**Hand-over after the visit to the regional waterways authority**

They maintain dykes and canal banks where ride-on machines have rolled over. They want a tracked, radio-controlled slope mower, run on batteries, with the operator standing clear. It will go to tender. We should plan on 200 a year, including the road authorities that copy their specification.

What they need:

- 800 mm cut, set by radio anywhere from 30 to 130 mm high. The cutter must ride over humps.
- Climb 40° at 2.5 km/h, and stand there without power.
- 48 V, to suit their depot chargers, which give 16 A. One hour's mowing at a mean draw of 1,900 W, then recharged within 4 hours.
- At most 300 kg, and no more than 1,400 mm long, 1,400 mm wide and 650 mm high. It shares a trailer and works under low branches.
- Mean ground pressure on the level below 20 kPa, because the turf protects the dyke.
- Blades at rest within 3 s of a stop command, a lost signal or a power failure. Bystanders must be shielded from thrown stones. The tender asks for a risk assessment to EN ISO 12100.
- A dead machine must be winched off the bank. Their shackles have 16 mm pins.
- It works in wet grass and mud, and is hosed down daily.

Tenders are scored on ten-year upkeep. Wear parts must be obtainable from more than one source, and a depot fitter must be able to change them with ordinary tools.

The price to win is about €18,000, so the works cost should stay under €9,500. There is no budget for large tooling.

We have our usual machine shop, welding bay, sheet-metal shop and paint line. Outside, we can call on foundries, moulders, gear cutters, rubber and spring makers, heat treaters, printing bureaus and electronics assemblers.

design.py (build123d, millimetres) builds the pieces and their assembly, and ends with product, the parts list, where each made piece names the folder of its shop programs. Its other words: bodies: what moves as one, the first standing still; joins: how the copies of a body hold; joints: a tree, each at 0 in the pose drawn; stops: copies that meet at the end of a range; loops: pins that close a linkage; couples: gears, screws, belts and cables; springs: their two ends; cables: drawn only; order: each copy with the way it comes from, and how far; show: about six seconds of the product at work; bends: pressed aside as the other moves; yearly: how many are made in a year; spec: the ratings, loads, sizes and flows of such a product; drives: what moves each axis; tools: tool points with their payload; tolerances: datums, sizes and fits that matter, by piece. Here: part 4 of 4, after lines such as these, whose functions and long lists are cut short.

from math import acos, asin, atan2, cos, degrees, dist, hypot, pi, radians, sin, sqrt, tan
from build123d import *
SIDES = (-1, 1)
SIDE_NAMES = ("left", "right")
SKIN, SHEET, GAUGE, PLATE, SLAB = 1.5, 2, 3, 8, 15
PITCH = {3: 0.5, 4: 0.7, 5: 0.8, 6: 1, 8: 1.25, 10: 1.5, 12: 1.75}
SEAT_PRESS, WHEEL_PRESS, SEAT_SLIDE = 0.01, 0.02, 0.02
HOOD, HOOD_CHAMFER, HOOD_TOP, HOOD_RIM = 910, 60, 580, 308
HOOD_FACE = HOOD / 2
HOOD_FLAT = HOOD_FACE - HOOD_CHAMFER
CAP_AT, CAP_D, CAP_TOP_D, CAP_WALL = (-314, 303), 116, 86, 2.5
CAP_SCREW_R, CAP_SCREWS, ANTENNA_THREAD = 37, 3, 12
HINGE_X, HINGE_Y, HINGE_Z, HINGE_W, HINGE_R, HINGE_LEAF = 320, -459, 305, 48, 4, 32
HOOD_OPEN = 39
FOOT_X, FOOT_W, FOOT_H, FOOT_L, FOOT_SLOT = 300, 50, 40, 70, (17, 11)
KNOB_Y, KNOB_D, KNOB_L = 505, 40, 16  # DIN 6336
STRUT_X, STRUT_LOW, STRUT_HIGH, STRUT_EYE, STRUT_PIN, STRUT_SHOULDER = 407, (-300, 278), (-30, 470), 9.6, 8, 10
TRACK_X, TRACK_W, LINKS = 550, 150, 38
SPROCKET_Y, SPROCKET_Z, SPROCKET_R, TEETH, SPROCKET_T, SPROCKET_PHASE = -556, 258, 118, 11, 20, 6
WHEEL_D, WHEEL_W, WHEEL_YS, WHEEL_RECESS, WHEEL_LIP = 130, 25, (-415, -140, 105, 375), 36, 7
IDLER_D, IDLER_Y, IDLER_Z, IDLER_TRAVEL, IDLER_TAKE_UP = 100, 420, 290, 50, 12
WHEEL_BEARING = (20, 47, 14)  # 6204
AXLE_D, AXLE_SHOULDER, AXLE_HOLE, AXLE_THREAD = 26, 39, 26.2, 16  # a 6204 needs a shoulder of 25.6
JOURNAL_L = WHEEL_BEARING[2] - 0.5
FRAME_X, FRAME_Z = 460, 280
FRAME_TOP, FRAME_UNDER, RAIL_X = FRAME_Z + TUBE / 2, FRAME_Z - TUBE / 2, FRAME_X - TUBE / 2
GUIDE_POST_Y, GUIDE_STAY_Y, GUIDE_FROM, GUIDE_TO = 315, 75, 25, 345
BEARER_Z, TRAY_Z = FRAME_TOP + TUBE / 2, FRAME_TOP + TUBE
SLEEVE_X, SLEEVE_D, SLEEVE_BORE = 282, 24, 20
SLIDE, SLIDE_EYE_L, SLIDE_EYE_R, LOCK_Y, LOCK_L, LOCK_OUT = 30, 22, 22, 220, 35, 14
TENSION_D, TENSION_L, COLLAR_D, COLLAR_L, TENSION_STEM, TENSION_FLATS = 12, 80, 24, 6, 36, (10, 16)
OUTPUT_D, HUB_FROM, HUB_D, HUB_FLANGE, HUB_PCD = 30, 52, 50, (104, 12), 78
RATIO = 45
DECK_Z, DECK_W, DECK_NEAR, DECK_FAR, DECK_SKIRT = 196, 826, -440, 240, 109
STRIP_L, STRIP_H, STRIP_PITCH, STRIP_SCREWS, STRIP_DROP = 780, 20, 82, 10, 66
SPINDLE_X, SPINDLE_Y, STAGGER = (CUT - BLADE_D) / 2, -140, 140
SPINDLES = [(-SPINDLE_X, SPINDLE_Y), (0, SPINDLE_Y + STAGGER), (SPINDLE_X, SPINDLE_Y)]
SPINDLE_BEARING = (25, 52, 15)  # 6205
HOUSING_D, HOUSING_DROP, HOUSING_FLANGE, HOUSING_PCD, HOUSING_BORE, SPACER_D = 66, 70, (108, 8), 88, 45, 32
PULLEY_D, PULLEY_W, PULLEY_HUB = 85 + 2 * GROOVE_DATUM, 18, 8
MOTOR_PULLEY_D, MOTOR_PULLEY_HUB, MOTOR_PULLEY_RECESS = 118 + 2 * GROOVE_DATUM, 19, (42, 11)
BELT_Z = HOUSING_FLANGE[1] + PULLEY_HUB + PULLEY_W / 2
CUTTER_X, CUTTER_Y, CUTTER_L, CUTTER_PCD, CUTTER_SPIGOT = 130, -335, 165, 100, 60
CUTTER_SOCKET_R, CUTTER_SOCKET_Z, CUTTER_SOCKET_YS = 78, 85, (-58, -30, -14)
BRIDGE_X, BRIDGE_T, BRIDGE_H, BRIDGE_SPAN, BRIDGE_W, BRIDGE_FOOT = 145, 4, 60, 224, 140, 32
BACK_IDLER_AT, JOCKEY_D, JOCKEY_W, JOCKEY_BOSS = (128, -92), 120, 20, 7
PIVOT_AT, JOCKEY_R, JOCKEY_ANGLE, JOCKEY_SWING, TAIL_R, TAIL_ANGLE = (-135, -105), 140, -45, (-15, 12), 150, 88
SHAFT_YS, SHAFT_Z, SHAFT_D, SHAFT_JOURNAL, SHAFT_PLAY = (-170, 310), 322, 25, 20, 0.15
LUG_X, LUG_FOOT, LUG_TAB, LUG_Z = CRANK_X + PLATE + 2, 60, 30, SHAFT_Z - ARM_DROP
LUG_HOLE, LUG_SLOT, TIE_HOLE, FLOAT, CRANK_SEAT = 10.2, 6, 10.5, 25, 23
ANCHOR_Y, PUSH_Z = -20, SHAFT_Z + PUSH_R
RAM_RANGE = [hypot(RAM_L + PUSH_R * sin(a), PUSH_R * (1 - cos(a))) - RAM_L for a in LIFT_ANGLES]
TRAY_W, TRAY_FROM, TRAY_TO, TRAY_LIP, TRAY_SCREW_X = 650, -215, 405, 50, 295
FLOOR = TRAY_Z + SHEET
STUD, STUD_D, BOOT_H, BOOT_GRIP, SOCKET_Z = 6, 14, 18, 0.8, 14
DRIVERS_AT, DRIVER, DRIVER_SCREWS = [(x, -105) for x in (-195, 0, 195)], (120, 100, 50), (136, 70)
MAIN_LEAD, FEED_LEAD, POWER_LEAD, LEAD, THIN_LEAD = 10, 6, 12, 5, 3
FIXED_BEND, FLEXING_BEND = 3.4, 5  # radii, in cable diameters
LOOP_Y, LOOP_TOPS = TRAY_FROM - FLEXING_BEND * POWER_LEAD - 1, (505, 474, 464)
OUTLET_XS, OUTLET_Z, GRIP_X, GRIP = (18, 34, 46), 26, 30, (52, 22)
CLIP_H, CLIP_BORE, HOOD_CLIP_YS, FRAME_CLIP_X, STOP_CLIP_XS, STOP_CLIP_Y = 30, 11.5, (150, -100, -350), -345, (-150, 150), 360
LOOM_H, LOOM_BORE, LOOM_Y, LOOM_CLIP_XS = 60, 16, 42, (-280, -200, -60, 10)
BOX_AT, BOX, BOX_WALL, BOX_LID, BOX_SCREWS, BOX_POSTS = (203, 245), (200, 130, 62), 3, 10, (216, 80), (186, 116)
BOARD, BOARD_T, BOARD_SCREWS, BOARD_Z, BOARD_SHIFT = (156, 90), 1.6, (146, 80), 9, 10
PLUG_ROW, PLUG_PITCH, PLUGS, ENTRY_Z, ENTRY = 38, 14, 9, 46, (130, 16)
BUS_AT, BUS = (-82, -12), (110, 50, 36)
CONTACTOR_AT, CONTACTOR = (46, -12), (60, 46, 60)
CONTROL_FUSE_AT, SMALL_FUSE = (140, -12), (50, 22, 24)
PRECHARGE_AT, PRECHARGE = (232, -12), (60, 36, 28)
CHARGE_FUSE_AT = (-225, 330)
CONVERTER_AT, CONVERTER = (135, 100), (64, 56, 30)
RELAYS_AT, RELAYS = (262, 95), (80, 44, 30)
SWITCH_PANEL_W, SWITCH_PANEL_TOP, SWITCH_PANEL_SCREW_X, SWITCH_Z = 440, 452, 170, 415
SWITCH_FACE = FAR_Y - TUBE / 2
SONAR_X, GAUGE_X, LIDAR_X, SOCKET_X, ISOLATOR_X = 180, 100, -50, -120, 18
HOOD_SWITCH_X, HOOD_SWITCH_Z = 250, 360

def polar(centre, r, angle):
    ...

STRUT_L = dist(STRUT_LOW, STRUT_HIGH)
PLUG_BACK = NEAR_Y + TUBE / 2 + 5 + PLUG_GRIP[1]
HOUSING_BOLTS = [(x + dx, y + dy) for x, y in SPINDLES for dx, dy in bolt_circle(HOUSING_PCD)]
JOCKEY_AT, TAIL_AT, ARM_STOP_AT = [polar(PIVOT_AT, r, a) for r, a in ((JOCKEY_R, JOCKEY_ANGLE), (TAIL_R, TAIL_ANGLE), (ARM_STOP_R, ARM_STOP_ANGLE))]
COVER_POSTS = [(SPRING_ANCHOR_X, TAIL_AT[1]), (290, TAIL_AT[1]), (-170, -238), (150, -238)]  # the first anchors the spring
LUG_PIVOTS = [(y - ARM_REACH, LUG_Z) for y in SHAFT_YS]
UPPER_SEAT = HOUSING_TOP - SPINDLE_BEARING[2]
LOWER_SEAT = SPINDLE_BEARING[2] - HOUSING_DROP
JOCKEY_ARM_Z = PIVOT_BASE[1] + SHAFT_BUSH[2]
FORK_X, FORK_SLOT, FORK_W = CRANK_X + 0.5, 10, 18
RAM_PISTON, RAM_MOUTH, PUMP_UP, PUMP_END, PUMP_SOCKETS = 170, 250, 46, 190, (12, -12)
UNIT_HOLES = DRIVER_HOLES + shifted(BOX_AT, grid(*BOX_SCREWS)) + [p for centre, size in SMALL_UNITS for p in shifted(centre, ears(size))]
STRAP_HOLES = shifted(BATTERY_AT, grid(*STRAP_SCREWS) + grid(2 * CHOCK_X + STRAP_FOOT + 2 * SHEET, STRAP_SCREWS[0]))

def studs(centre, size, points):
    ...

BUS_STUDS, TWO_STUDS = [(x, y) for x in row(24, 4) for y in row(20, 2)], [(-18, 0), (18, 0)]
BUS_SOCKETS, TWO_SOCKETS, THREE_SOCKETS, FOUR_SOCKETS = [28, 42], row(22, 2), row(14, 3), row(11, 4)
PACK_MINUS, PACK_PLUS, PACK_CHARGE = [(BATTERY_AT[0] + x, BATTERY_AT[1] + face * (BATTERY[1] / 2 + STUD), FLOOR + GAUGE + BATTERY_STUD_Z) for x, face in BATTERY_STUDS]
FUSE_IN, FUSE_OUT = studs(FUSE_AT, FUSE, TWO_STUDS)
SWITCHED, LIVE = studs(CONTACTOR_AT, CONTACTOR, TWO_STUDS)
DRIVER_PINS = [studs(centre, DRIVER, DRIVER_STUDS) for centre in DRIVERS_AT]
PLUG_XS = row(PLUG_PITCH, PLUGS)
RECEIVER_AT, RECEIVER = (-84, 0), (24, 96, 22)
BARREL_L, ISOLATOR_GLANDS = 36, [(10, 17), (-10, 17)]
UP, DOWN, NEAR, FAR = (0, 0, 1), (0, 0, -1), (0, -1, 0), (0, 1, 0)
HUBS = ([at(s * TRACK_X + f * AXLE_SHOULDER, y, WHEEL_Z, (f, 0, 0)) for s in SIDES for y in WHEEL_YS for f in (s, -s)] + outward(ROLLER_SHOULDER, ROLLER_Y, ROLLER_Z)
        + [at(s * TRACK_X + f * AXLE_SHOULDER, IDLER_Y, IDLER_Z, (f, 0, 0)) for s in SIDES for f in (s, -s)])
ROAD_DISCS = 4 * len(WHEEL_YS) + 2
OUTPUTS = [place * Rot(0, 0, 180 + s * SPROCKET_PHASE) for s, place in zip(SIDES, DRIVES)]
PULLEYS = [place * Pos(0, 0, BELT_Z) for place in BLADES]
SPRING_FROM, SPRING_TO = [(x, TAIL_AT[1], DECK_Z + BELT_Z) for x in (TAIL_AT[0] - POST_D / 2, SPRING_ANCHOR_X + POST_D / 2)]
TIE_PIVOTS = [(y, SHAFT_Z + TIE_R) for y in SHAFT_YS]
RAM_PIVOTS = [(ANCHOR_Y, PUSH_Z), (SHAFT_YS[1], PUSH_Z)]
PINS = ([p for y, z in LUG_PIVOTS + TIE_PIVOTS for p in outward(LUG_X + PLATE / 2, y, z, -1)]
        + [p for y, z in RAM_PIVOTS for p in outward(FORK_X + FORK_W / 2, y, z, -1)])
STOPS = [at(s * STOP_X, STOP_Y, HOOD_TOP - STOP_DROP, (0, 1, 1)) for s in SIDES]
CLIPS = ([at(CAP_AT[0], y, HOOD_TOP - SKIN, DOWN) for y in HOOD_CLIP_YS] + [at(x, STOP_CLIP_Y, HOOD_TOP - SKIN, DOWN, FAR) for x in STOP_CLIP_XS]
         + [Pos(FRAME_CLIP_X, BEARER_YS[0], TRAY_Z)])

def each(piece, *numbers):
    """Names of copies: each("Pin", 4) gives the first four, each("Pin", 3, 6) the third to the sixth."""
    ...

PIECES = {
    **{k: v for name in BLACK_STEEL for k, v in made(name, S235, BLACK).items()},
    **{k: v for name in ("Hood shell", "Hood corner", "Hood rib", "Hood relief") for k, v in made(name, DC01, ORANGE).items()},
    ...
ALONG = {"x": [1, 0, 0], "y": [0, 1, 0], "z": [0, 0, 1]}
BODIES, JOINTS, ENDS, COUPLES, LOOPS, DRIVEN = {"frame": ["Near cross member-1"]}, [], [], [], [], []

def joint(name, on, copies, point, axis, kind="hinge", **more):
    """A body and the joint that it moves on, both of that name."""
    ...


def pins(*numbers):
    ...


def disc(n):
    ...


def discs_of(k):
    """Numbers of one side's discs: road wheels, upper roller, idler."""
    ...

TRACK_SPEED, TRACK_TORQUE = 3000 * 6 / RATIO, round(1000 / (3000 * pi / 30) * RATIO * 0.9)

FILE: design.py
for k, (s, side) in enumerate(zip(SIDES, SIDE_NAMES)):
    n, x, idlers = k + 1, s * TRACK_X, discs_of(k)[-2:]
    joint(f"{side} track", "frame", [f"{piece}-{n}" for piece in ("Reducer output", "Drive key", "Sprocket hub", "Sprocket", "End washer", "End bolt")]
          + each("Sprocket bolt", 4 * k + 1, 4 * n), (x, SPROCKET_Y, SPROCKET_Z), (-1, 0, 0))
    joint(f"{side} rotor", "frame", [f"Travel rotor-{n}"], (s * SLEEVE_X, SPROCKET_Y, SPROCKET_Z), (-1, 0, 0))
    COUPLES.append({"follows": f"{side} rotor", "drive": f"{side} track", "ratio": RATIO, "between": [f"Travel rotor-{n}", f"Reducer output-{n}"], "unit": True})
    DRIVEN.append({"joint": f"{side} track", "by": [f"Travel motor-{n}", f"Travel rotor-{n}"], "rated": TRACK_TORQUE, "peak": 2 * TRACK_TORQUE, "speed": TRACK_SPEED, "brake": True})
    joint(f"{side} lock bolt", "frame", [f"Lock bolt-{n}"], (x, LOCK_Y, IDLER_Z), ALONG["z"], "screw", pitch=PITCH[10], range=[-360 * LOCK_OUT / PITCH[10], 0], comes_out=True)
    joint(f"{side} tension screw", "frame", [f"Tension screw-{n}", f"Tension washer-{n}", f"Tension clip-{n}"], (x, GUIDE_FROM, IDLER_Z), ALONG["y"],
          range=[360 * run / PITCH[TENSION_D] for run in (-IDLER_TAKE_UP, IDLER_TRAVEL)], after={f"{side} lock bolt": -360})
    joint(f"{side} idler slide", "frame", [f"Idler slide-{n}", f"Slide eye-{n}", f"Slide nut-{n}", f"Wheel axle-{2 * len(WHEEL_YS) + n}"]
          + [f"{piece}-{d}" for d in idlers for piece in ("Wheel bearing inner", "Axle washer", "Axle screw")], (x, LOCK_Y, IDLER_Z), ALONG["y"], "slide")
    COUPLES.append({"follows": f"{side} idler slide", "drive": f"{side} tension screw", "ratio": -PITCH[TENSION_D] / 360, "between": [f"Slide nut-{n}", f"Tension screw-{n}"]})
    names = [f"wheel {w + 1} {half}" for w in range(len(WHEEL_YS)) for half in ("outer", "inner")] + ["roller", "idler outer", "idler inner"]
    for d, name in zip(discs_of(k), names):
        joint(f"{side} {name}", f"{side} idler slide" if d in idlers else "frame", [disc(d), f"Wheel bearing outer-{d}", f"Circlip-{d}"], tuple(HUBS[d - 1].position), (-1, 0, 0))
        COUPLES.append({"follows": f"{side} {name}", "drive": f"{side} track", "between": [f"Sprocket-{n}", disc(d)], "belt": f"Track-{n}"})

joint("far lift shaft", "frame", ["Lift shaft-2", *each("Bell crank", 3, 4), *[f"Eye bush-{n}" for n in (3, 4, 7, 8, 11, 12)]], (0, SHAFT_YS[1], SHAFT_Z), (-1, 0, 0))
joint("near lift shaft", "frame", ["Lift shaft-1", *each("Bell crank", 2), *[f"Eye bush-{n}" for n in (1, 2, 5, 6)], *pins(1, 2)], (0, SHAFT_YS[0], SHAFT_Z), (-1, 0, 0))
joint("deck", "far lift shaft",
      ["Deck shell-1", *each("Deck lug", 2), *each("Slotted lug", 2), *each("Deck rib", 2), "Deck baffle-1", "Deck nose-1",
       "Deck strip-1", *each("Strip screw", STRIP_SCREWS), *each("Strip nut", STRIP_SCREWS),
       *each("Spindle housing", 3), *each("Spindle bearing outer", 6), *each("Deck bolt", len(HOUSING_BOLTS)), *each("Deck nut", len(HOUSING_BOLTS)),
       "Motor bridge-1", *each("Bridge bolt", 4), *each("Bridge nut", 4), "Cutter motor-1", "Cutter brake-1", "Cutter fan cowl-1", *each("Cutter bolt", 4),
       "Belt cover-1", "Spring post-1", *each("Cover post", 3), *each("Cover screw", len(COVER_POSTS)), *each("Post screw", len(COVER_POSTS) + 1),
       "Cutter belt-1", *[f"Belt idler {part}-1" for part in ("hub", "bolt", "washer", "nut")],
       "Jockey pivot-1", "Pivot bolt-1", "End washer-7", "Jockey washer-1", "Jockey nut-1", "Arm stop-1", "Jockey spring-1", *pins(3, 4)],
      (0, *LUG_PIVOTS[1]), ALONG["x"])
LOOPS.append({"between": ["deck", "near lift shaft"], "at": [0, *LUG_PIVOTS[0]], "axis": ALONG["x"], "type": "slot", "along": ALONG["y"]})
HANGING = {f"{side} float.slide": 0 for side in SIDE_NAMES}  # the deck's weight holds the pins at the ends of the rams' slots
for k, (s, side) in enumerate(zip(SIDES, SIDE_NAMES)):
    n = k + 1
    joint(f"{side} tie rod", "far lift shaft", [f"Tie rod-{n}", *pins(4 + n, 6 + n)], (s * LUG_X, *TIE_PIVOTS[1]), ALONG["x"])
    joint(f"{side} actuator", "frame", [f"Lift actuator-{n}", *pins(8 + n)], (s * FORK_X, *RAM_PIVOTS[0]), ALONG["x"])
    joint(f"{side} lift", f"{side} actuator", [f"Lift ram-{n}"], (s * FORK_X, ANCHOR_Y + RAM_PISTON, PUSH_Z), ALONG["y"], "slide",
          **({"range": RAM_RANGE, "after": HANGING} if side == "left" else {}))
    joint(f"{side} float", f"{side} lift", pins(10 + n), (s * FORK_X, *RAM_PIVOTS[1]), ALONG["y"], "turn-slide", about=ALONG["x"], range={"slide": [0, FLOAT]},
          after={"left lift": 0, f"{SIDE_NAMES[1 - k]} float.slide": 0}, holds_by="load")
    ENDS += [{"joint": f"{side} float.slide", "at": end, "between": [f"Link pin-{10 + n}", f"Lift ram-{n}"]} for end in (0, FLOAT)]
    LOOPS += [{"between": [f"{side} tie rod", "near lift shaft"], "at": [s * LUG_X, *TIE_PIVOTS[0]], "axis": ALONG["x"]},
              {"between": [f"{side} float", "far lift shaft"], "at": [s * FORK_X, *RAM_PIVOTS[1]], "axis": ALONG["x"]}]
# The 57 kg deck asks about 1150 N of the two rams together.
DRIVEN.append({"joint": "left lift", "by": ["Lift actuator-1", "Lift ram-1"], "rated": 1500, "peak": 2000, "speed": 5, "brake": True})

joint("cutter", "deck", ["Cutter rotor-1", "Motor pulley-1", "Pulley key-4", "End washer-6", "End bolt-6"], (CUTTER_X, CUTTER_Y, DECK_Z + BRIDGE_H), DOWN)
DRIVEN.append({"joint": "cutter", "by": ["Cutter motor-1", "Cutter rotor-1"], "rated": 6, "peak": 12, "speed": 3000 * 6, "brake": True})
for n, (name, (x, y)) in enumerate(zip(("left blade", "middle blade", "right blade"), SPINDLES), 1):
    joint(name, "deck", [f"{piece}-{n}" for piece in ("Spindle", "Bearing spacer", "Blade", "Blade washer", "Blade bolt", "Pulley", "Pulley key", "Spindle bearing inner")]
          + [f"Spindle bearing inner-{n + 3}", f"End washer-{n + 2}", f"End bolt-{n + 2}"], (x, y, DECK_Z), DOWN)
    COUPLES.append({"follows": name, "drive": "cutter", "between": ["Motor pulley-1", f"Pulley-{n}"], "belt": "Cutter belt-1"})
joint("jockey arm", "deck", ["Jockey arm-1", "Jockey bush-1", "Jockey hub-1", "Jockey bolt-1", "Spring pin-1"], (*PIVOT_AT, DECK_Z + JOCKEY_ARM_Z), UP, range=list(JOCKEY_SWING))
ENDS += [{"joint": "jockey arm", "at": end, "between": ["Jockey arm-1", "Arm stop-1"]} for end in JOCKEY_SWING]
for name, on, centre in (("jockey", "jockey arm", JOCKEY_AT), ("belt idler", "deck", BACK_IDLER_AT)):
    joint(name, on, [f"{name.capitalize()} wheel-1"], (*centre, DECK_Z + BELT_Z), DOWN)
    COUPLES.append({"follows": name, "drive": "cutter", "between": ["Motor pulley-1", *BODIES[name]], "belt": "Cutter belt-1", "crossed": True})

KNOB_OUT = -360 * (KNOB_L + 2) / PITCH[8]
*HOOD_CLIPS, FRAME_CLIP = each("Cable clip", len(CLIPS))
for k, (s, side) in enumerate(zip(SIDES, SIDE_NAMES)):
    joint(f"{side} knob", "frame", [f"Hood knob-{k + 1}"], (s * FOOT_X, KNOB_Y, FRAME_TOP + PLATE), DOWN, "screw", pitch=PITCH[8], range=[KNOB_OUT, 0], comes_out=True)
joint("hood", "frame",
      ["Hood shell-1", *each("Hood corner", 4), *each("Hood rib", 2), "Hood relief-1", *each("Hood foot", 2), *each("Strut bracket", 2), *each("Strut nut", 2),
       "Hinge rail-1", *each("Hinge rail nut", 4), *HOOD_CLIPS, "Hood handle-1", *each("Emergency stop button", 2), *each("Button nut", 3, 4),
       *each("Hood nut", 6), "End panel-1", *each("Panel screw", 6), "Antenna cap-1", *each("Cap screw", CAP_SCREWS), "Antenna-1", "Antenna nut-1",
       *each("Hinge upper leaf", 2), *each("Upper hinge screw", 4), *each("Gas spring screw", 3, 4)],
      (0, HINGE_Y, HINGE_Z), ALONG["x"], range=[0, HOOD_OPEN], after={"left knob": KNOB_OUT, "right knob": KNOB_OUT}, holds_by=["Gas spring tube-1", "Gas spring rod-1"])
ENDS += [{"joint": "hood", "at": 0, "between": ["Hood foot-1", "Tow plate-1"]}, {"joint": "hood", "at": HOOD_OPEN, "between": ["End panel-1", "Hood pad-1"]}]
for k, (s, side) in enumerate(zip(SIDES, SIDE_NAMES)):
    way = (0, (STRUT_HIGH[0] - STRUT_LOW[0]) / STRUT_L, (STRUT_HIGH[1] - STRUT_LOW[1]) / STRUT_L)
    joint(f"{side} gas spring rod", "frame", [f"Gas spring rod-{k + 1}"], (s * STRUT_X, *STRUT_LOW), ALONG["x"])
    joint(f"{side} gas spring", f"{side} gas spring rod", [f"Gas spring tube-{k + 1}"], (s * STRUT_X, *STRUT_LOW), way, "slide")
    LOOPS.append({"between": [f"{side} gas spring", "hood"], "at": [s * STRUT_X, *STRUT_HIGH], "axis": ALONG["x"]})


def paired(how, firsts, seconds):
    seconds = [seconds] * len(firsts) if isinstance(seconds, str) else seconds
    return [[a, b, how] for a, b in zip(firsts, seconds)]


def sided(how, *pairs):
    """The same joins on the left and on the right."""
    return [[f"{a}-{n}", b if b[-1].isdigit() else f"{b}-{n}", how] for a, b in pairs for n in (1, 2)]


JOINS = [
    # Frame, slides, deck and lift shafts: MIG fillets
    *sided("weld", ("Side rail", "Near cross member-1"), ("Side rail", "Far cross member-1"), ("Side rail", "Tray bearer-1"), ("Side rail", "Tray bearer-2"),
           ("Outrigger", "Side rail"), ("Hanger", "Side rail"), ("Hanger arm", "Hanger"), ("Hanger arm", "Track beam"), ("Knee brace", "Hanger"), ("Knee brace", "Track beam"),
           ("Near brace", "Outrigger"), ("Near brace", "Track beam"), ("Guide post", "Track beam"), ("Guide post", "Idler guide"), ("Guide stay", "Side rail"),
           ("Guide stay", "Idler guide"), ("Guide end", "Idler guide"), ("Weld nut", "Idler guide"), ("Motor plate", "Near cross member-1"), ("Motor plate", "Outrigger"),
           ("Roller bracket", "Side rail"), ("Roller axle", "Roller bracket"), ("Ram anchor", "Tray bearer-1"), ("Strut pad", "Side rail"), ("Slide nut", "Idler slide"),
           ("Slide eye", "Idler slide"), ("Tow plate", "Far cross member-1"), ("Tray rib", "Electrics tray-1")),
    *paired("weld", each("Guard bracket", 2), "Near cross member-1"),
    *paired("weld", each("Wheel axle", 10), ["Track beam-1"] * 4 + ["Track beam-2"] * 4 + each("Slide eye", 2)),
    *paired("weld", [*each("Deck lug", 2), *each("Slotted lug", 2), *each("Deck rib", 2), "Deck baffle-1", "Deck nose-1", *each("Bridge nut", 4)], "Deck shell-1"),
    *paired("weld", each("Bell crank", 4), ["Lift shaft-1"] * 2 + ["Lift shaft-2"] * 2),
    # Hood: TIG, with the outside seams ground flush
    *paired("weld", [*each("Hood corner", 4), *each("Hood rib", 2), "Hood relief-1", *each("Hood foot", 2), *each("Strut bracket", 2), "Hinge rail-1", "Hood handle-1"], "Hood shell-1"),
    ["Hood relief-1", "Hood rib-2", "weld"],
    *paired("press", each("Wheel bearing outer", len(HUBS)), [disc(n + 1) for n in range(len(HUBS))]),
    *paired("snap", each("Circlip", len(HUBS)), [disc(n + 1) for n in range(len(HUBS))]),
    *paired("press", each("Spindle bearing outer", 3), each("Spindle housing", 3)),
    *paired("press", each("Shaft bush", 4), each("Bearing block", 4)), ["Jockey bush-1", "Jockey arm-1", "press"],
    *paired("press", each("Eye bush", 12), each("Bell crank", 4) * 2 + each("Ram anchor", 2) + each("Bell crank", 3, 4)),
    *paired("snap", each("Pin clip", len(PINS)), each("Link pin", len(PINS))),
    *sided("snap", ("Tension clip", "Tension screw")),
    *paired("press", each("Beam plug", 4), each("Track beam", 2) * 2),
    *paired("press", each("Tube plug", 4), ["Far cross member-1"] * 2 + each("Outrigger", 2)),
    *sided("press", ("Cable grommet", "Near cross member-1"), ("Cable entry grommet", "Control box-1"), ("Motor plug", "Terminal box")),
    *paired("press", each("Main terminal boot", 6), ["Main fuse-1"] * 2 + ["Contactor-1"] * 2 + ["Battery-1"] * 2),
    *paired("press", each("Terminal boot", 7), sorted(each("Motor driver", 3) * 2) + ["Battery-1"]),
    # Rivet nuts are set with a pulling tool, which upsets them behind the wall; clinch nuts and studs are pressed in
    *paired("crimp", each("Rivet nut", 8), each("Side rail", 2) * 4),
    *paired("crimp", each("Hinge rivet nut", 4), "Near cross member-1"), *paired("crimp", each("Panel rivet nut", 3), "Far cross member-1"),
    *paired("crimp", each("Tray rivet nut", 4), ["Tray bearer-1"] * 2 + ["Tray bearer-2"] * 2),
    *paired("press", each("Hood nut", 6), "Hood shell-1"), *paired("press", each("Hinge rail nut", 4), "Hinge rail-1"),
    *paired("press", each("Strip nut", STRIP_SCREWS), "Deck shell-1"), *paired("press", each("Guard stud", 2), ["Left motor guard-1", "Right motor guard-1"]),
    *paired("press", each("Cable grip grommet", 3), "Electrics tray-1"),
    *paired("glue", HOOD_CLIPS, "Hood shell-1"), *paired("glue", each("Loom clip", len(LOOM_CLIP_XS)), "Electrics tray-1"),
    *paired("glue", [FRAME_CLIP, "Strap pad-1"], ["Tray bearer-1", "Battery strap-1"]),
    *paired("press", each("Tray nut", len(UNIT_HOLES + STRAP_HOLES)), "Electrics tray-1"),
    *paired("glue", [*each("Hood pad", 2), "Radio receiver-1", "Battery mat-1"], ["Left motor guard-1", "Right motor guard-1", "Control box-1", "Electrics tray-1"]),
]


def put(copies, way=None, travel=0):
    step = {"put": [copies] if isinstance(copies, str) else list(copies)}
    return step | {"from": list(way), "travel": travel} if way else step


def lead_in(copies, *path):
    return put(copies) | {"path": [list(move) for move in path]}


def from_sides(piece, travel, way=1, first=1):
    """A left and a right copy, each from its own side, or from the middle if way is -1."""
    return [put(f"{piece}-{first + k}", (s * way, 0, 0), travel) for k, s in enumerate(SIDES)]


def group(name, steps):
    return {"group": name, "steps": steps}


def facing(numbers):
    """The discs among these that face left, and those that face right."""
    ways = {n: round(Plane(HUBS[n - 1]).z_dir.X) for n in numbers}
    return [((s, 0, 0), [n for n in numbers if ways[n] == s]) for s in SIDES]


def fit_wheels(numbers):
    steps = []
    for way, some in facing(numbers):
        back = (-way[0], 0, 0)
        for n in some:
            steps += [group(f"disc {n}", [put(disc(n)), put([f"Wheel bearing outer-{n}", f"Wheel bearing inner-{n}"], back, 30), put(f"Circlip-{n}", back, 20)]),
                      put(f"@disc {n}", way, 120)]
        steps += [put([f"{piece}-{n}" for n in some], way, 120) for piece in ("Axle washer", "Axle screw")]
    return steps


WELD_FRAME = [
    put(each("Side rail", 2)), put("Near cross member-1", NEAR, 60), put("Far cross member-1", FAR, 60), put(each("Tray bearer", 2), UP, 60), put(each("Ram anchor", 2) + each("Tow plate", 2), UP, 100),
    put(each("Outrigger", 2) + each("Hanger", 2), DOWN, 200), *from_sides("Strut pad", 60, -1), put(each("Guard bracket", 2), NEAR, 60), *from_sides("Motor plate", 160),
    *from_sides("Roller bracket", 140), *from_sides("Roller axle", 140), *from_sides("Guide stay", 140), *from_sides("Hanger arm", 140), *from_sides("Knee brace", 140),
    put(each("Near brace", 2), DOWN, 160), put(each("Track beam", 2), DOWN, 80), put(each("Guide post", 2), UP, 260), put(each("Idler guide", 2), UP, 160),
    put(each("Guide end", 2), UP, 160), *[lead_in(f"Weld nut-{k + 1}", (0, 0, -5), (s * 60, 0, 0)) for k, s in enumerate(SIDES)],
    put(each("Wheel axle", 4), (-1, 0, 0), 130), put(each("Wheel axle", 5, 8), (1, 0, 0), 130),
]
FIT_OUT_FRAME = [
    put(each("Beam plug", 2), NEAR, 40), put(each("Beam plug", 3, 4), FAR, 120), *from_sides("Tube plug", 160), *from_sides("Tube plug", 60, first=3),
    put(each("Rivet nut", 8) + each("Hinge rivet nut", 4) + each("Tray rivet nut", 4) + [FRAME_CLIP], UP, 60), put(each("Panel rivet nut", 3), NEAR, 30),
    put(each("Cable grommet", 2), NEAR, 120), *from_sides("Eye bush", 260, first=9),
]
RUNNING_GEAR = []
for k, (s, side) in enumerate(zip(SIDES, SIDE_NAMES)):
    n, out = k + 1, (s, 0, 0)
    RUNNING_GEAR += [
        group(f"{side} slide", [put(f"Idler slide-{n}"), put(f"Slide nut-{n}", NEAR, 30), put(f"Slide eye-{n}", FAR, 30), put(f"Wheel axle-{8 + n}", out, 110),
                                put(f"Tension screw-{n}", NEAR, 60), *fit_wheels(discs_of(k)[-2:])]),
        put(f"@{side} slide", FAR, 520), lead_in(f"Tension washer-{n}", (0, -40, 0), (0, 0, 160)), put(f"Tension clip-{n}", UP, 160),
        lead_in(f"Lock bolt-{n}", (0, 0, -30), (s * 120, 0, 0)),
        lead_in([f"{piece}-{n}" for piece in ("Travel reducer", "Reducer output", "Travel motor", "Travel rotor", "Travel brake", "Fan cowl", "Terminal box")], (-s * 110, 0, 0), (0, -200, 0)),
        lead_in(f"Motor plug-{n}", (0, 90, 0), (0, 0, 220)),
        put(each("Reducer bolt", 4 * k + 1, 4 * n), out, 160), put(f"Drive key-{n}", tuple(Plane(OUTPUTS[k]).x_dir), 120),
        group(f"{side} sprocket", [put(f"Sprocket hub-{n}"), put(f"Sprocket-{n}", out, 40), put(each("Sprocket bolt", 4 * k + 1, 4 * n), out, 50)]),
        put(f"@{side} sprocket", out, 120), put(f"End washer-{n}", out, 80), put(f"End bolt-{n}", out, 80),
    ]
# The tracks are endless: they are levered on with the idlers drawn back
RUNNING_GEAR += fit_wheels(range(1, ROAD_DISCS + 1)) + [put(f"Track-{n}") | {"in_place": "wound"} for n in (1, 2)]

BUILD_DECK = [
    put("Deck shell-1"), put(each("Deck lug", 2) + each("Slotted lug", 2), UP, 40), put([*each("Deck rib", 2), "Deck baffle-1", "Deck nose-1", *each("Bridge nut", 4)], DOWN, 130),
    lead_in(each("Strip nut", STRIP_SCREWS), (0, 20, 0), (0, 0, -130)),
]
for n in (1, 2, 3):
    BUILD_DECK += [
        group(f"spindle {n}", [
            put(f"Spindle housing-{n}"), put([f"Spindle bearing outer-{n}", f"Spindle bearing inner-{n}"], UP, 30), put(f"Bearing spacer-{n}", DOWN, 80),
            put([f"Spindle bearing outer-{n + 3}", f"Spindle bearing inner-{n + 3}"], DOWN, 30), put(f"Spindle-{n}", DOWN, 130)]),
        put(f"@spindle {n}", UP, 240)]
BUILD_DECK += [
    put(each("Deck bolt", 12), UP, 130), put(each("Deck nut", 12), DOWN, 130),
    *[lead_in(f"Pulley key-{n}", tuple(Plane(PULLEYS[n - 1]).x_dir * 12), (0, 0, 130)) for n in (1, 2, 3)],
    put(each("Pulley", 3), UP, 130), put(each("End washer", 3, 5), UP, 100), put(each("End bolt", 3, 5), UP, 100),
    group("cutter drive", [
        put([f"Cutter {part}-1" for part in ("motor", "rotor", "brake", "fan cowl")]), put("Motor bridge-1", DOWN, 80), put(each("Cutter bolt", 4), DOWN, 80),
        lead_in("Pulley key-4", (-12, 0, 0), (0, 0, -60)), put("Motor pulley-1", DOWN, 70), put("End washer-6", DOWN, 50), put("End bolt-6", DOWN, 50)]),
    put("@cutter drive", UP, 140), put(each("Bridge bolt", 4), UP, 300),
    put(["Spring post-1", *each("Cover post", 3), "Arm stop-1", "Jockey pivot-1"], UP, 300), put(each("Post screw", len(COVER_POSTS) + 1), DOWN, 130),
    group("jockey", [put("Jockey arm-1"), put("Jockey bush-1", DOWN, 20), put("Spring pin-1", UP, 20), put(["Jockey hub-1", "Jockey wheel-1"], UP, 40), put("Jockey bolt-1", UP, 40)]),
    put("@jockey", UP, 300), put("End washer-7", UP, 300), put(["Belt idler hub-1", "Belt idler wheel-1"], UP, 300), put(["Pivot bolt-1", "Belt idler bolt-1"], UP, 300),
    put(["Jockey washer-1", "Belt idler washer-1"], DOWN, 130), put(["Jockey nut-1", "Belt idler nut-1"], DOWN, 130),
    # The belt is endless: its loop goes in under the motor's pulley, and it is laid round the others while the jockey is swung back
    put("Cutter belt-1") | {"in_place": "wound"}, put("Jockey spring-1", UP, 300), put("Belt cover-1", UP, 300), put(each("Cover screw", len(COVER_POSTS)), UP, 300),
    put(each("Blade", 3), DOWN, 60), put(each("Blade washer", 3), DOWN, 60), put(each("Blade bolt", 3), DOWN, 60),
    put("Deck strip-1", NEAR, 30), put(each("Strip screw", STRIP_SCREWS), NEAR, 30),
]
LIFT = []
for k, name in enumerate(("near", "far")):
    steps = [put(f"Lift shaft-{k + 1}"), *from_sides("Bell crank", 110, first=2 * k + 1)]
    for first in (1, 5) if k == 0 else (3, 7, 11):
        steps += from_sides("Eye bush", 90, first=first)
    for j, s in enumerate(SIDES):
        n = 2 * k + j + 1
        steps += [group(f"block {n}", [put(f"Bearing block-{n}"), put(f"Shaft bush-{n}", (-s, 0, 0), 40)]), put(f"@block {n}", (s, 0, 0), 40)]
    LIFT += [group(f"{name} shaft", steps), put(f"@{name} shaft", UP, 220)]
LIFT += [put(each("Block bolt", 8), UP, 160), group("cutter deck", BUILD_DECK), put("@cutter deck", DOWN, 500), put(each("Tie rod", 2), UP, 120)]

for numbers in (range(1, 9), range(9, 13)):
    LIFT += [put([f"Lift actuator-{n}", f"Lift ram-{n}"], UP, 120) for n in (1, 2) if 9 in numbers]
    LIFT += [lead_in([f"Link pin-{n}" for n in numbers[k::2]], (s * 26, 0, 0), (0, 0, 240)) for k, s in enumerate(SIDES)]
    LIFT += [put([f"Pin clip-{n}" for n in numbers], UP, 240)]

ELECTRICS = [
    group("control unit", [
        put("Control box-1"), put("Cable entry grommet-1", NEAR, 20), put("Cable entry grommet-2", FAR, 20), put(["Control board-1", "Radio receiver-1"], UP, 80),
        put(each("Board screw", 4), UP, 80)]),
    put("@control unit", UP, 160), put(each("Cable grip grommet", 3), NEAR, 30),
    put([*each("Motor driver", 3), "Bus bar block-1", "Contactor-1", "Precharge module-1", "Main fuse-1", "Charge fuse-1", "Control fuse-1", "Voltage converter-1",
         "Lift relay module-1", "Battery mat-1", *each("Loom clip", len(LOOM_CLIP_XS))], UP, 160),
    put(each("Unit screw", len(UNIT_HOLES)), UP, 160), put("Hood switch-1", FAR, 80), put("Hood switch nut-1", FAR, 80), lead_in("Hood switch nut-2", (0, -25, 0), (0, 0, 100)),
]
# The harness is plugged in before the boots go on and the control box is shut
WIRING = [
    put(each("Main terminal boot", 4) + each("Terminal boot", 6), UP, 200), lead_in("Main terminal boot-5", (0, -12, 0), (0, 0, 100)),
    lead_in(["Main terminal boot-6", "Terminal boot-7"], (0, 12, 0), (0, 0, 100)), put("Control lid-1", UP, 200), put(each("Lid screw", 4), UP, 200),
]
SWITCHES = [
    put("Switch panel-1"), put([*each("Ultrasonic sensor", 2), "Battery gauge-1", "Charge socket-1"], FAR, 60), put(each("Sensor nut", 2) + each("Button nut", 2), NEAR, 60),
    put(["Lidar-1", "Isolator switch-1"], NEAR, 80), put(each("Device screw", 4), FAR, 60),
]
BUILD_HOOD = [
    put("Hood shell-1"), *[put(f"Hood corner-{k + 1}", (cos(radians(90 * k - 45)), sin(radians(90 * k - 45)), 0), 120) for k in range(4)],
    put(each("Hood rib", 2), UP, 40), put("Hood relief-1", UP, 40), put([*each("Hood foot", 2), "Hood handle-1"], FAR, 50),
    put(each("Strut bracket", 2), DOWN, 260), lead_in(each("Hood nut", 6), (0, 30, 0), (0, 0, -220)),
    group("hinge rail", [put("Hinge rail-1"), put(each("Hinge rail nut", 4), FAR, 40)]), put("@hinge rail", DOWN, 60), put(HOOD_CLIPS, DOWN, 280),
    put(each("Emergency stop button", 2), (0, 1, 1), 120), lead_in(each("Button nut", 3, 4), (0, -30, -30), (0, 0, -220)),
    put("End panel-1", NEAR, 30), put(each("Panel screw", 6), NEAR, 30), put("Antenna-1", UP, 50), put("Antenna nut-1", DOWN, 280), put("Antenna cap-1", UP, 50),
    put(each("Cap screw", CAP_SCREWS), DOWN, 280),
    *[lead_in([f"Gas spring tube-{k + 1}", f"Gas spring rod-{k + 1}"], (-s * 30, 0, 0), (0, 0, -260)) for k, s in enumerate(SIDES)],
    *[lead_in(f"Gas spring screw-{k + 3}", (-s * 30, 0, 0), (0, 0, -260)) for k, s in enumerate(SIDES)],
    *[lead_in(f"Strut nut-{k + 1}", (s * 12, 0, 0), (0, 0, -260)) for k, s in enumerate(SIDES)],
]
ORDER = [
    *WELD_FRAME, *FIT_OUT_FRAME, *RUNNING_GEAR,
    group("switches", SWITCHES), put("@switches", UP, 220), lead_in(each("Switch panel screw", 3), (0, -30, 0), (0, 0, -300)), *LIFT,
    group("tray", [put("Electrics tray-1"), put(each("Tray rib", 2) + each("Tray nut", len(UNIT_HOLES + STRAP_HOLES)), DOWN, 40), *ELECTRICS]),
    put("@tray", UP, 200), put(each("Tray screw", 4), UP, 200),
    put("Battery-1", UP, 200), group("strap", [put("Battery strap-1"), put("Strap pad-1", DOWN, 160)]), put("@strap", UP, 200),
    put(each("Battery chock", 2), UP, 200), put(each("Strap screw", len(STRAP_HOLES)), UP, 200), *WIRING,
    *[put([f"Hinge lower leaf-{n}", f"Hinge upper leaf-{n}"], UP, 220) for n in (1, 2)], put(each("Lower hinge screw", 4), UP, 220),
    group("hood", BUILD_HOOD), put("@hood", UP, 300), lead_in(each("Upper hinge screw", 4), (0, -20, 0), (0, 0, 300)),
    *[lead_in(f"Gas spring screw-{k + 1}", (-s * 25, 0, 0), (0, 0, -45), (s * 300, 0, 0)) for k, s in enumerate(SIDES)], put(each("Hood knob", 2), UP, 320),
    *[step for k, (s, side) in enumerate(zip(SIDES, SIDE_NAMES)) for step in (
        group(f"{side} guard", [put(f"{side.title()} motor guard-1"), put(f"Guard stud-{k + 1}", UP, 30)]), lead_in(f"@{side} guard", (0, 0, 22), (0, -260, 0)),
        lead_in(f"Guard nut-{k + 1}", (0, 0, -9.5), (-s * 100, 0, 0), (0, -220, 0)))],
    put(each("Guard screw", 4) + each("Hood pad", 2), UP, 260),
]


def cable(d, finish, *points, radius=FIXED_BEND):
    """A cable through corners that are rounded to a radius of so many diameters. A point is (x, y, z) on the frame, or (body, x, y, z)."""
    bodies, corners = [p[0] if len(p) == 4 else "frame" for p in points], [Vector(*p[-3:]) for p in points]
    ways = [(b - a).normalized() for a, b in zip(corners, corners[1:])]
    through = [(bodies[0], corners[0], ways[0])]
    for body, corner, before, after in zip(bodies[1:], corners[1:], ways, ways[1:]):
        back = radius * d * tan(radians(before.get_angle(after)) / 2)
        through += [(body, corner - before * back, before), (body, corner + after * back, after)]
    through.append((bodies[-1], corners[-1], ways[-1]))
    return {"d": d, "finish": finish, "through": [[body, [round(v, 2) for v in p], [round(v, 4) for v in way]] for body, p, way in through]}


def arch(a, b, z):
    return a, (*a[:2], z), (*b[:2], z), b


def sockets(centre, size, xs, face=1):
    return [(centre[0] + x, centre[1] + face * (size[1] / 2 + STUD), FLOOR + SOCKET_Z) for x in xs]


def out_to(socket, y):
    """From a socket straight out to that y."""
    return socket, (socket[0], y, socket[2])


def link(a, b, y):
    return *out_to(a, y), *out_to(b, y)[::-1]


def from_board(end, k, run):
    """Up from plug k of the near (-1) or far (1) row, and out through the grommet by run."""
    x, y = BOX_AT[0] + BOARD_SHIFT + PLUG_XS[k], BOX_AT[1] + end * PLUG_ROW
    return (x, y, FLOOR + BOARD_Z + BOARD_T), (x, y, LOW_WAY), (x, BOX_AT[1] + end * (BOX[1] / 2 + run), LOW_WAY)


def round_box(k, y):
    """From plug k of the far row, back between box and battery to that y."""
    start, x = from_board(1, k, 20 + 7 * k), BOX_AT[0] - BOX[0] / 2 - 7 * (k + 1)
    return *start, (x, start[-1][1], LOW_WAY), (x, y, LOW_WAY)


def over_units(k, z=None):
    """From plug k of the near row, up over converter and relays."""
    start = from_board(-1, k, 16)
    return *start, (start[-1][0], 115, z or HIGH_WAY)


def loom(place, x):
    """One of the six places in the loom along the battery."""
    return (x, *polar((LOOM_Y, FLOOR + LOOM_H), LEAD + 0.2, 60 * place))


def into_loom(k, place):
    entry = loom(place, BOX_AT[0] + BOARD_SHIFT + PLUG_XS[k])
    return *over_units(k, entry[2]), entry


def outlet(k, lead, y=DRIVERS_AT[0][1] - DRIVER[1] / 2 - STUD):
    """On the line from driver k through its grip; lead is 0 for the phases, 1 for the Hall sensors, 2 for the brake."""
    return (DRIVERS_AT[k][0] + OUTLET_XS[lead], y, FLOOR + OUTLET_Z)


def over_driver(k, y):
    """A brake's lead crosses the driver from that y, and drops to the grip."""
    x, knee, z = outlet(k, 2, TRAY_FROM + 33)
    return (x, y, z + 38), (x, knee, z + 38), (x, knee, z)


def to_driver(k):
    return (*DRIVER_PINS[k][2][:2], HIGH_WAY), DRIVER_PINS[k][2]


def to_travel_motor(s, lead):
    dx, dz, drop, rise = ((0, -3.6, -352, 0), (-3, 5.5, -372, 24), (3, 5.5, -372, 24))[lead]
    x = s * SLEEVE_X + dx
    return outlet(s + 1, lead, TRAY_FROM - 25), (x, drop, FLOOR + OUTLET_Z + rise), (x, drop, FRAME_Z + dz), (x, PLUG_BACK, FRAME_Z + dz)


def to_cutter_motor(lead):
    """The rising loop is the slack for the deck's 140 mm. The phase cable has 400 mm free, and bends on more than 50 mm at any cutting height."""
    knee, x, y, top = outlet(1, lead, LOOP_Y), CUTTER_X - CUTTER_SOCKET_R, CUTTER_Y + CUTTER_SOCKET_YS[lead], LOOP_TOPS[lead]
    return knee, (*knee[:2], top), ("deck", x, y, top), ("deck", x, y, DECK_Z + BRIDGE_H + CUTTER_SOCKET_Z + STUD)


def to_ram(s, socket, x):
    """Past the pump at that x, and round into its end."""
    body, y, z = f"{SIDE_NAMES[s > 0]} actuator", ANCHOR_Y + PUMP_END + STUD, PUSH_Z + PUMP_UP + PUMP_SOCKETS[socket]
    return (s * x, y + 36, z), (body, s * FORK_X, y + 36, z), (body, s * FORK_X, y, z)


def to_panel(x, y, back=BARREL_L):
    return (x, y, SWITCH_Z), (x, SWITCH_FACE - back, SWITCH_Z)


def to_hood(place, dx, dn):
    """From the loom to the hinge, and back under the hood's top; dx and dn are its place in the bundle of three."""
    x, x_hood, low, high, wall = FRAME_CLIP_X + dx, CAP_AT[0] + dx, TRAY_Z + CLIP_H + dn, HOOD_TOP - SKIN - CLIP_H - dn, 25 - HOOD_FACE + dn
    return (loom(place, x), (x, -30, low), (x, -200, low), (x, -380 + dn / 2, 345 + dn), ("hood", x_hood, wall, 380 + dn / 2), ("hood", x_hood, wall, 480 - dn / 2),
            ("hood", x_hood, dn / 2 - HOOD_FLAT, high), ("hood", x_hood, CAP_AT[1] + 30 * (dn > 0), high))


def to_antenna(place, dx):
    return *to_hood(place, dx, -1.5), ("hood", CAP_AT[0] + dx, CAP_AT[1], HOOD_TOP - 12)


def to_stop(k, dx):
    return [("hood", *(STOPS[k] * Pos(dx, 0, -BARREL_L - run)).position) for run in (30, 0)]


RED, DARK, ORANGE_LEAD, GREY_LEAD = "red rubber", "black rubber", "orange rubber", "grey rubber"
LOW_WAY, HIGH_WAY, MAIN_WAY = FLOOR + ENTRY_Z, 416, 456
BUS_PLUS, BUS_MINUS = studs(BUS_AT, BUS, BUS_STUDS[::2]), studs(BUS_AT, BUS, BUS_STUDS[1::2])
ISOLATOR_IN, ISOLATOR_OUT = [(ISOLATOR_X - x, SWITCH_FACE - GAUGE - BARREL_L - STUD, SWITCH_Z + z) for x, z in ISOLATOR_GLANDS]
GAUGE_RETURN, CONVERTER_RETURN = sockets(BUS_AT, BUS, BUS_SOCKETS)
CHARGE_OUT, CHARGE_IN = sockets(CHARGE_FUSE_AT, SMALL_FUSE, TWO_SOCKETS)
COIL, SWITCHED_TAP, LIVE_TAP = sockets(CONTACTOR_AT, CONTACTOR, THREE_SOCKETS)
CONTROL_IN, FUSED_GAUGE, FUSED_CONVERTER, FUSED_PRECHARGE = sockets(CONTROL_FUSE_AT, SMALL_FUSE, FOUR_SOCKETS)
PRECHARGE_IN, PRECHARGE_OUT, PRECHARGE_SIGNAL = sockets(PRECHARGE_AT, PRECHARGE, THREE_SOCKETS)
(CONVERTER_MINUS, CONVERTER_PLUS), (BOARD_12V, LIFT_12V) = [sockets(CONVERTER_AT, CONVERTER, TWO_SOCKETS, face) for face in SIDES]
TO_RAMS, (RELAY_12V, RELAY_SIGNAL) = [sockets(RELAYS_AT, RELAYS, TWO_SOCKETS, face) for face in SIDES]
RECEIVER_X, RECEIVER_Y, RECEIVER_Z = BOX_AT[0] + RECEIVER_AT[0], BOX_AT[1] + RECEIVER_AT[1], FLOOR + BOX_WALL + RECEIVER[2]
RECEIVER_PLUG = (-70, 8)
COAX = into_loom(0, 0)

# Supply rails
#   48 V, 96 A at rated load (cutter 47 A, travel 24.5 A each, at 85 % efficiency) and 192 A for 10 s: battery, 150 A fuse, isolator, contactor and bus block
#     on 25 mm2; on through a 60 A fuse and 10 mm2 to the cutter's driver, and through 40 A fuses and 6 mm2 to the travel drivers.
#     Downhill the drivers return up to 25 A to the pack; the controller slows the machine, and closes the brakes, before a full pack reaches its limit.
#   48 V, 4 A: from the contactor's live pole through a 10 A fuse on 1.5 mm2 to converter, gauge and precharge relay; converter and gauge return to the bus block's minus bar.
#   Precharge: 33 ohm fill the drivers' 5 mF in 0.6 s; the contactor closes only when the bus has 95 % of the pack's voltage, and a bus that stays live shows a welded one.
#   Charging, 16 A: two cores from the socket to the pack's own charge port, with a 20 A fuse in the plus core.
#   12 V, 11.5 A at most: converter; it supplies the control board (4.5 A, with coils, tracker and hood switch) and the lift relay module (5 A, limited to 7 A at the start).
#   5 V, 0.5 A: 1 A regulator on the control board, for its chips, the receiver and, through a resettable fuse, the range sensors.
# Loads and inputs
#   Travel and cutter motors: phase cable and Hall cable from their own driver, in a keyed plug; each driver has a signal cable from the board.
#   Three motor brakes (12 V, 1 A each), contactor coil (0.5 A), precharge relay (0.1 A): switched by the board, on the 12 V that passes the stop buttons.
#   Stop buttons: normally closed, in series; they drop the contactor, the precharge and lift relays, the drivers' enable lines and all three brakes, whatever
#     the controller does. The cutter's brake then stops the blades in 1.4 s. The radio receiver's own relays open the same circuit
#     on the radio's stop switch or a lost signal. The hood switch does the same through the controller.
#   Lift actuators: in parallel on the relay module; the right one's potentiometer reports the cutting height.
#   Pack and bus voltage: in the precharge relay's cable to the board, which stops the cutter at 15 % of charge, so that the machine can be driven home.
#   Lidar, ultrasonic sensors, hood switch, tracker and receiver: one cable each to the board, and a second for the receiver's stop relays. The fans of all three motors sit on their rotors.
CABLES = [
    cable(MAIN_LEAD, RED, *out_to(PACK_PLUS, FUSE_IN[1]), FUSE_IN),
    cable(MAIN_LEAD, RED, *out_to(ISOLATOR_IN, FUSE_OUT[1]), FUSE_OUT),
    cable(MAIN_LEAD, RED, *out_to(ISOLATOR_OUT, 370), (LIVE[0], 320, MAIN_WAY), (*LIVE[:2], MAIN_WAY), LIVE),
    cable(MAIN_LEAD, RED, *arch(SWITCHED, BUS_PLUS[1], MAIN_WAY)),
    cable(MAIN_LEAD, DARK, *out_to(PACK_MINUS, 30), (*BUS_MINUS[1][:2], 450), BUS_MINUS[1]),
    *[cable(FEED_LEAD, DARK, *arch(BUS_MINUS[k], three[0], 442)) for k, three in zip((0, 2, 3), DRIVER_PINS)],
    *[cable(FEED_LEAD, RED, *arch(BUS_PLUS[k], three[1], 432)) for k, three in zip((0, 2), DRIVER_PINS)],
    cable(FEED_LEAD, RED, BUS_PLUS[3], (*BUS_PLUS[3][:2], 432), (120, -36, 432), (*DRIVER_PINS[2][1][:2], 432), DRIVER_PINS[2][1]),
    cable(FEED_LEAD, DARK, *out_to(CHARGE_IN, 372), *to_panel(SOCKET_X, 392)),
    cable(FEED_LEAD, DARK, *link(CHARGE_OUT, PACK_CHARGE, 372)),

    cable(THIN_LEAD, RED, *link(LIVE_TAP, CONTROL_IN, 29)),
    cable(THIN_LEAD, RED, FUSED_CONVERTER, CONVERTER_PLUS),
    cable(THIN_LEAD, DARK, *link(CONVERTER_RETURN, CONVERTER_MINUS, 54)),
    cable(THIN_LEAD, RED, *link(FUSED_PRECHARGE, PRECHARGE_IN, 26)),
    cable(THIN_LEAD, RED, *out_to(PRECHARGE_OUT, 36), (190, 36, FLOOR + 22), (90, 36, FLOOR + 22), *out_to(SWITCHED_TAP, 36)[::-1]),
    cable(THIN_LEAD, GREY_LEAD, *out_to(FUSED_GAUGE, 18), (FUSED_GAUGE[0], 18, 377), (96, 70, 377), (96, 120, 400), (96, 340, 400), *to_panel(GAUGE_X, 370)),
    cable(THIN_LEAD, DARK, *out_to(GAUGE_RETURN, 62), *[(84, y, GAUGE_RETURN[2]) for y in (62, 388)], *to_panel(GAUGE_X - 6, 388)),
    cable(LEAD, DARK, *round_box(0, 180), *out_to(BOARD_12V, 156)[::-1]),
    cable(LEAD, DARK, *link(LIFT_12V, RELAY_12V, 155)),
    cable(LEAD, GREY_LEAD, *round_box(1, 56), (205, 50, LOW_WAY - 4), *out_to(PRECHARGE_SIGNAL, 40)[::-1]),
    cable(LEAD, GREY_LEAD, *round_box(2, 80), *out_to(COIL, 42)[::-1]),
    cable(LEAD, DARK, *round_box(3, 150), (75, 90, 412), loom(1, 75), *to_hood(1, 0, 3), *to_stop(0, -3)),
    cable(LEAD, DARK, *to_stop(0, 3)[::-1], *[("hood", s * 260, STOP_CLIP_Y, HOOD_TOP - SKIN - CLIP_H) for s in SIDES], *to_stop(1, 0)),

    cable(LEAD, GREY_LEAD, *from_board(1, 4, 50), *to_panel(LIDAR_X, 368, BARREL_L + GAUGE)),
    cable(LEAD, GREY_LEAD, *from_board(1, 5, 62), (-110, 368, LOW_WAY + 10), *to_panel(-SONAR_X, 385)),
    cable(LEAD, GREY_LEAD, *from_board(1, 6, 30), *to_panel(SONAR_X, 390)),
    cable(LEAD, GREY_LEAD, *from_board(1, 7, 20), (HOOD_SWITCH_X, 368, HOOD_SWITCH_Z), (HOOD_SWITCH_X, TRAY_TO - 16, HOOD_SWITCH_Z)),
    cable(LEAD, GREY_LEAD, *from_board(1, 8, 22), (320, 332, 430), *to_ram(1, 0, FORK_X)[1:]),
    cable(LEAD, GREY_LEAD, *from_board(-1, 8, 14), *out_to(RELAY_SIGNAL, 142)[::-1]),
    cable(LEAD, DARK, *out_to(TO_RAMS[1], 46), (TO_RAMS[1][0], 46, 420), (335, 110, 466), *to_ram(1, 1, 335)),
    cable(LEAD, DARK, *out_to(TO_RAMS[0], 46), loom(3, TO_RAMS[0][0]), loom(3, -305), (-335, 60, 466), *to_ram(-1, 1, 335)),

    cable(LEAD, GREY_LEAD, *into_loom(3, 2), loom(2, -125), (DRIVER_PINS[0][2][0], 10, HIGH_WAY), *to_driver(0)),
    cable(LEAD, GREY_LEAD, *over_units(4), (95, -45, HIGH_WAY), *to_driver(1)),
    cable(LEAD, GREY_LEAD, *over_units(6), *to_driver(2)),
    *[cable(d, finish, outlet(s + 1, lead), *to_travel_motor(s, lead)) for s in SIDES for lead, (d, finish) in enumerate(((POWER_LEAD, ORANGE_LEAD), (LEAD, GREY_LEAD)))],
    *[cable(d, finish, outlet(1, lead), *to_cutter_motor(lead), radius=FLEXING_BEND) for lead, (d, finish) in enumerate(((POWER_LEAD, ORANGE_LEAD), (LEAD, GREY_LEAD)))],
    cable(LEAD, DARK, *into_loom(2, 4), loom(4, -110), (-130, 20, FLOOR + 50), *over_driver(0, -20), *to_travel_motor(-1, 2)),
    cable(LEAD, DARK, *over_units(5), *over_driver(1, -130), *to_cutter_motor(2)),
    cable(LEAD, DARK, *over_units(7), (245, -20, HIGH_WAY), *over_driver(2, -100), *to_travel_motor(1, 2)),

    cable(LEAD, GREY_LEAD, *into_loom(1, 5), *to_antenna(5, 2.6)),
    cable(LEAD, DARK, (RECEIVER_X, RECEIVER_Y - 15, RECEIVER_Z), (RECEIVER_X, RECEIVER_Y - 15, LOW_WAY), *COAX[1:], *to_antenna(0, -2.6)),
    cable(THIN_LEAD, GREY_LEAD, *arch((RECEIVER_X - 4, RECEIVER_Y + 12, RECEIVER_Z),
                                      (BOX_AT[0] + BOARD_SHIFT + RECEIVER_PLUG[0], BOX_AT[1] + RECEIVER_PLUG[1], FLOOR + BOARD_Z + BOARD_T), FLOOR + 40)),
    cable(LEAD, DARK, *arch((RECEIVER_X - 4, RECEIVER_Y + 28, RECEIVER_Z), (RECEIVER_X + 36, RECEIVER_Y + 28, FLOOR + BOARD_Z + BOARD_T), LOW_WAY)),
]


def fits(seat, *features):
    """A piece turned about z: a point on the face that it seats on, then its close diameters (d, z, band), of which the first locates it."""
    points = [[-d / 2, 0, z] for d, z, _ in features]
    return {"general": "ISO 2768-mK", "datums": [list(seat), points[0]], "features": [{"at": p, "size": band} for p, (*_, band) in zip(points, features)]}


# A wheel's seat is N7, for aluminium and a ring that turns; the ring is also shut in by a shoulder and a circlip. A spindle's upper seat is M7, its lower one G7
TOLERANCES = {
    **dict.fromkeys(("Road wheel", "Idler wheel"), fits((WHEEL_RECESS / 2 + 2, 0, WHEEL_BEARING[2]), (WHEEL_BEARING[1] - WHEEL_PRESS, JOURNAL_L / 2, [WHEEL_PRESS - 0.033, WHEEL_PRESS - 0.008]))),
    "Spindle housing": fits((HOUSING_D / 2 + 5, 0, 0), (SPINDLE_BEARING[1] - SEAT_PRESS, UPPER_SEAT + 7, [SEAT_PRESS - 0.03, SEAT_PRESS]),
                            (SPINDLE_BEARING[1] + SEAT_SLIDE, LOWER_SEAT - 7, [0.01 - SEAT_SLIDE, 0.04 - SEAT_SLIDE])),
    "Wheel axle": fits((AXLE_D / 2 - 1, 0, AXLE_SHOULDER), *[(WHEEL_BEARING[0], s * (AXLE_SHOULDER + JOURNAL_L / 2), "h6") for s in SIDES]),
    "Roller axle": fits((AXLE_D / 2 - 1, 0, 0), (WHEEL_BEARING[0], JOURNAL_L / 2, "h6")),
    "Spindle": fits((SPACER_D / 2 - 1, 0, -HOUSING_DROP), (SPINDLE_BEARING[0], LOWER_SEAT - 7, "js6")),
    **{name: fits((SPACER_D / 2 - 1, 2, -PULLEY_W / 2 - hub), (SPINDLE_BEARING[0], -PULLEY_W / 2, "H7")) for name, hub in (("Pulley", PULLEY_HUB), ("Motor pulley", MOTOR_PULLEY_HUB))},
    "Sprocket hub": fits((HUB_D / 2 + 3, 0, 0), (OUTPUT_D, 0, "H7")),
}

product = {
    "name": "Tracked remote slope mower",
    "yearly": 200,
    "pieces": PIECES,
    "bodies": BODIES,
    "joins": JOINS,
    "joints": JOINTS,
    "stops": ENDS,
    "loops": LOOPS,
    "couples": COUPLES,
    "springs": [{"copy": "Jockey spring-1", "from": ["jockey arm", list(SPRING_FROM)], "to": ["deck", list(SPRING_TO)]}],
    "bends": [["Cutter belt-1", "Jockey wheel-1"]],
    "drives": DRIVEN,
    "tools": [{"on": "Deck shell-1", "at": [0, SPINDLE_Y, DECK_Z - GAUGE], "payload_kg": 0}],
    "cables": CABLES,
    "tolerances": TOLERANCES,
    "order": ORDER,
    "show": [
        {"move": {"cutter": 720, "left lift": -25, **HANGING}, "seconds": 1},
        {"move": {"cutter": 2880, "left track": 360, "right track": 360}, "seconds": 2, "steady": True},
        {"move": {"cutter": 4320, "left track": 540, "right track": 180}, "seconds": 1, "steady": True},
        {"move": {"cutter": 5040, "left lift": 28, **HANGING}, "seconds": 1},
        {"move": {"left knob": KNOB_OUT, "right knob": KNOB_OUT}, "seconds": 0.4},
        {"move": {"hood": HOOD_OPEN}, "seconds": 1},
    ],
    "spec": {
        "size": [1250, None, 598],
        "grams": 290000,
        "watts": 1900,
        "run_hours": 1,
        "volts": 48, "use": "vehicle, outdoor", "rpm": 3000,
    },
}
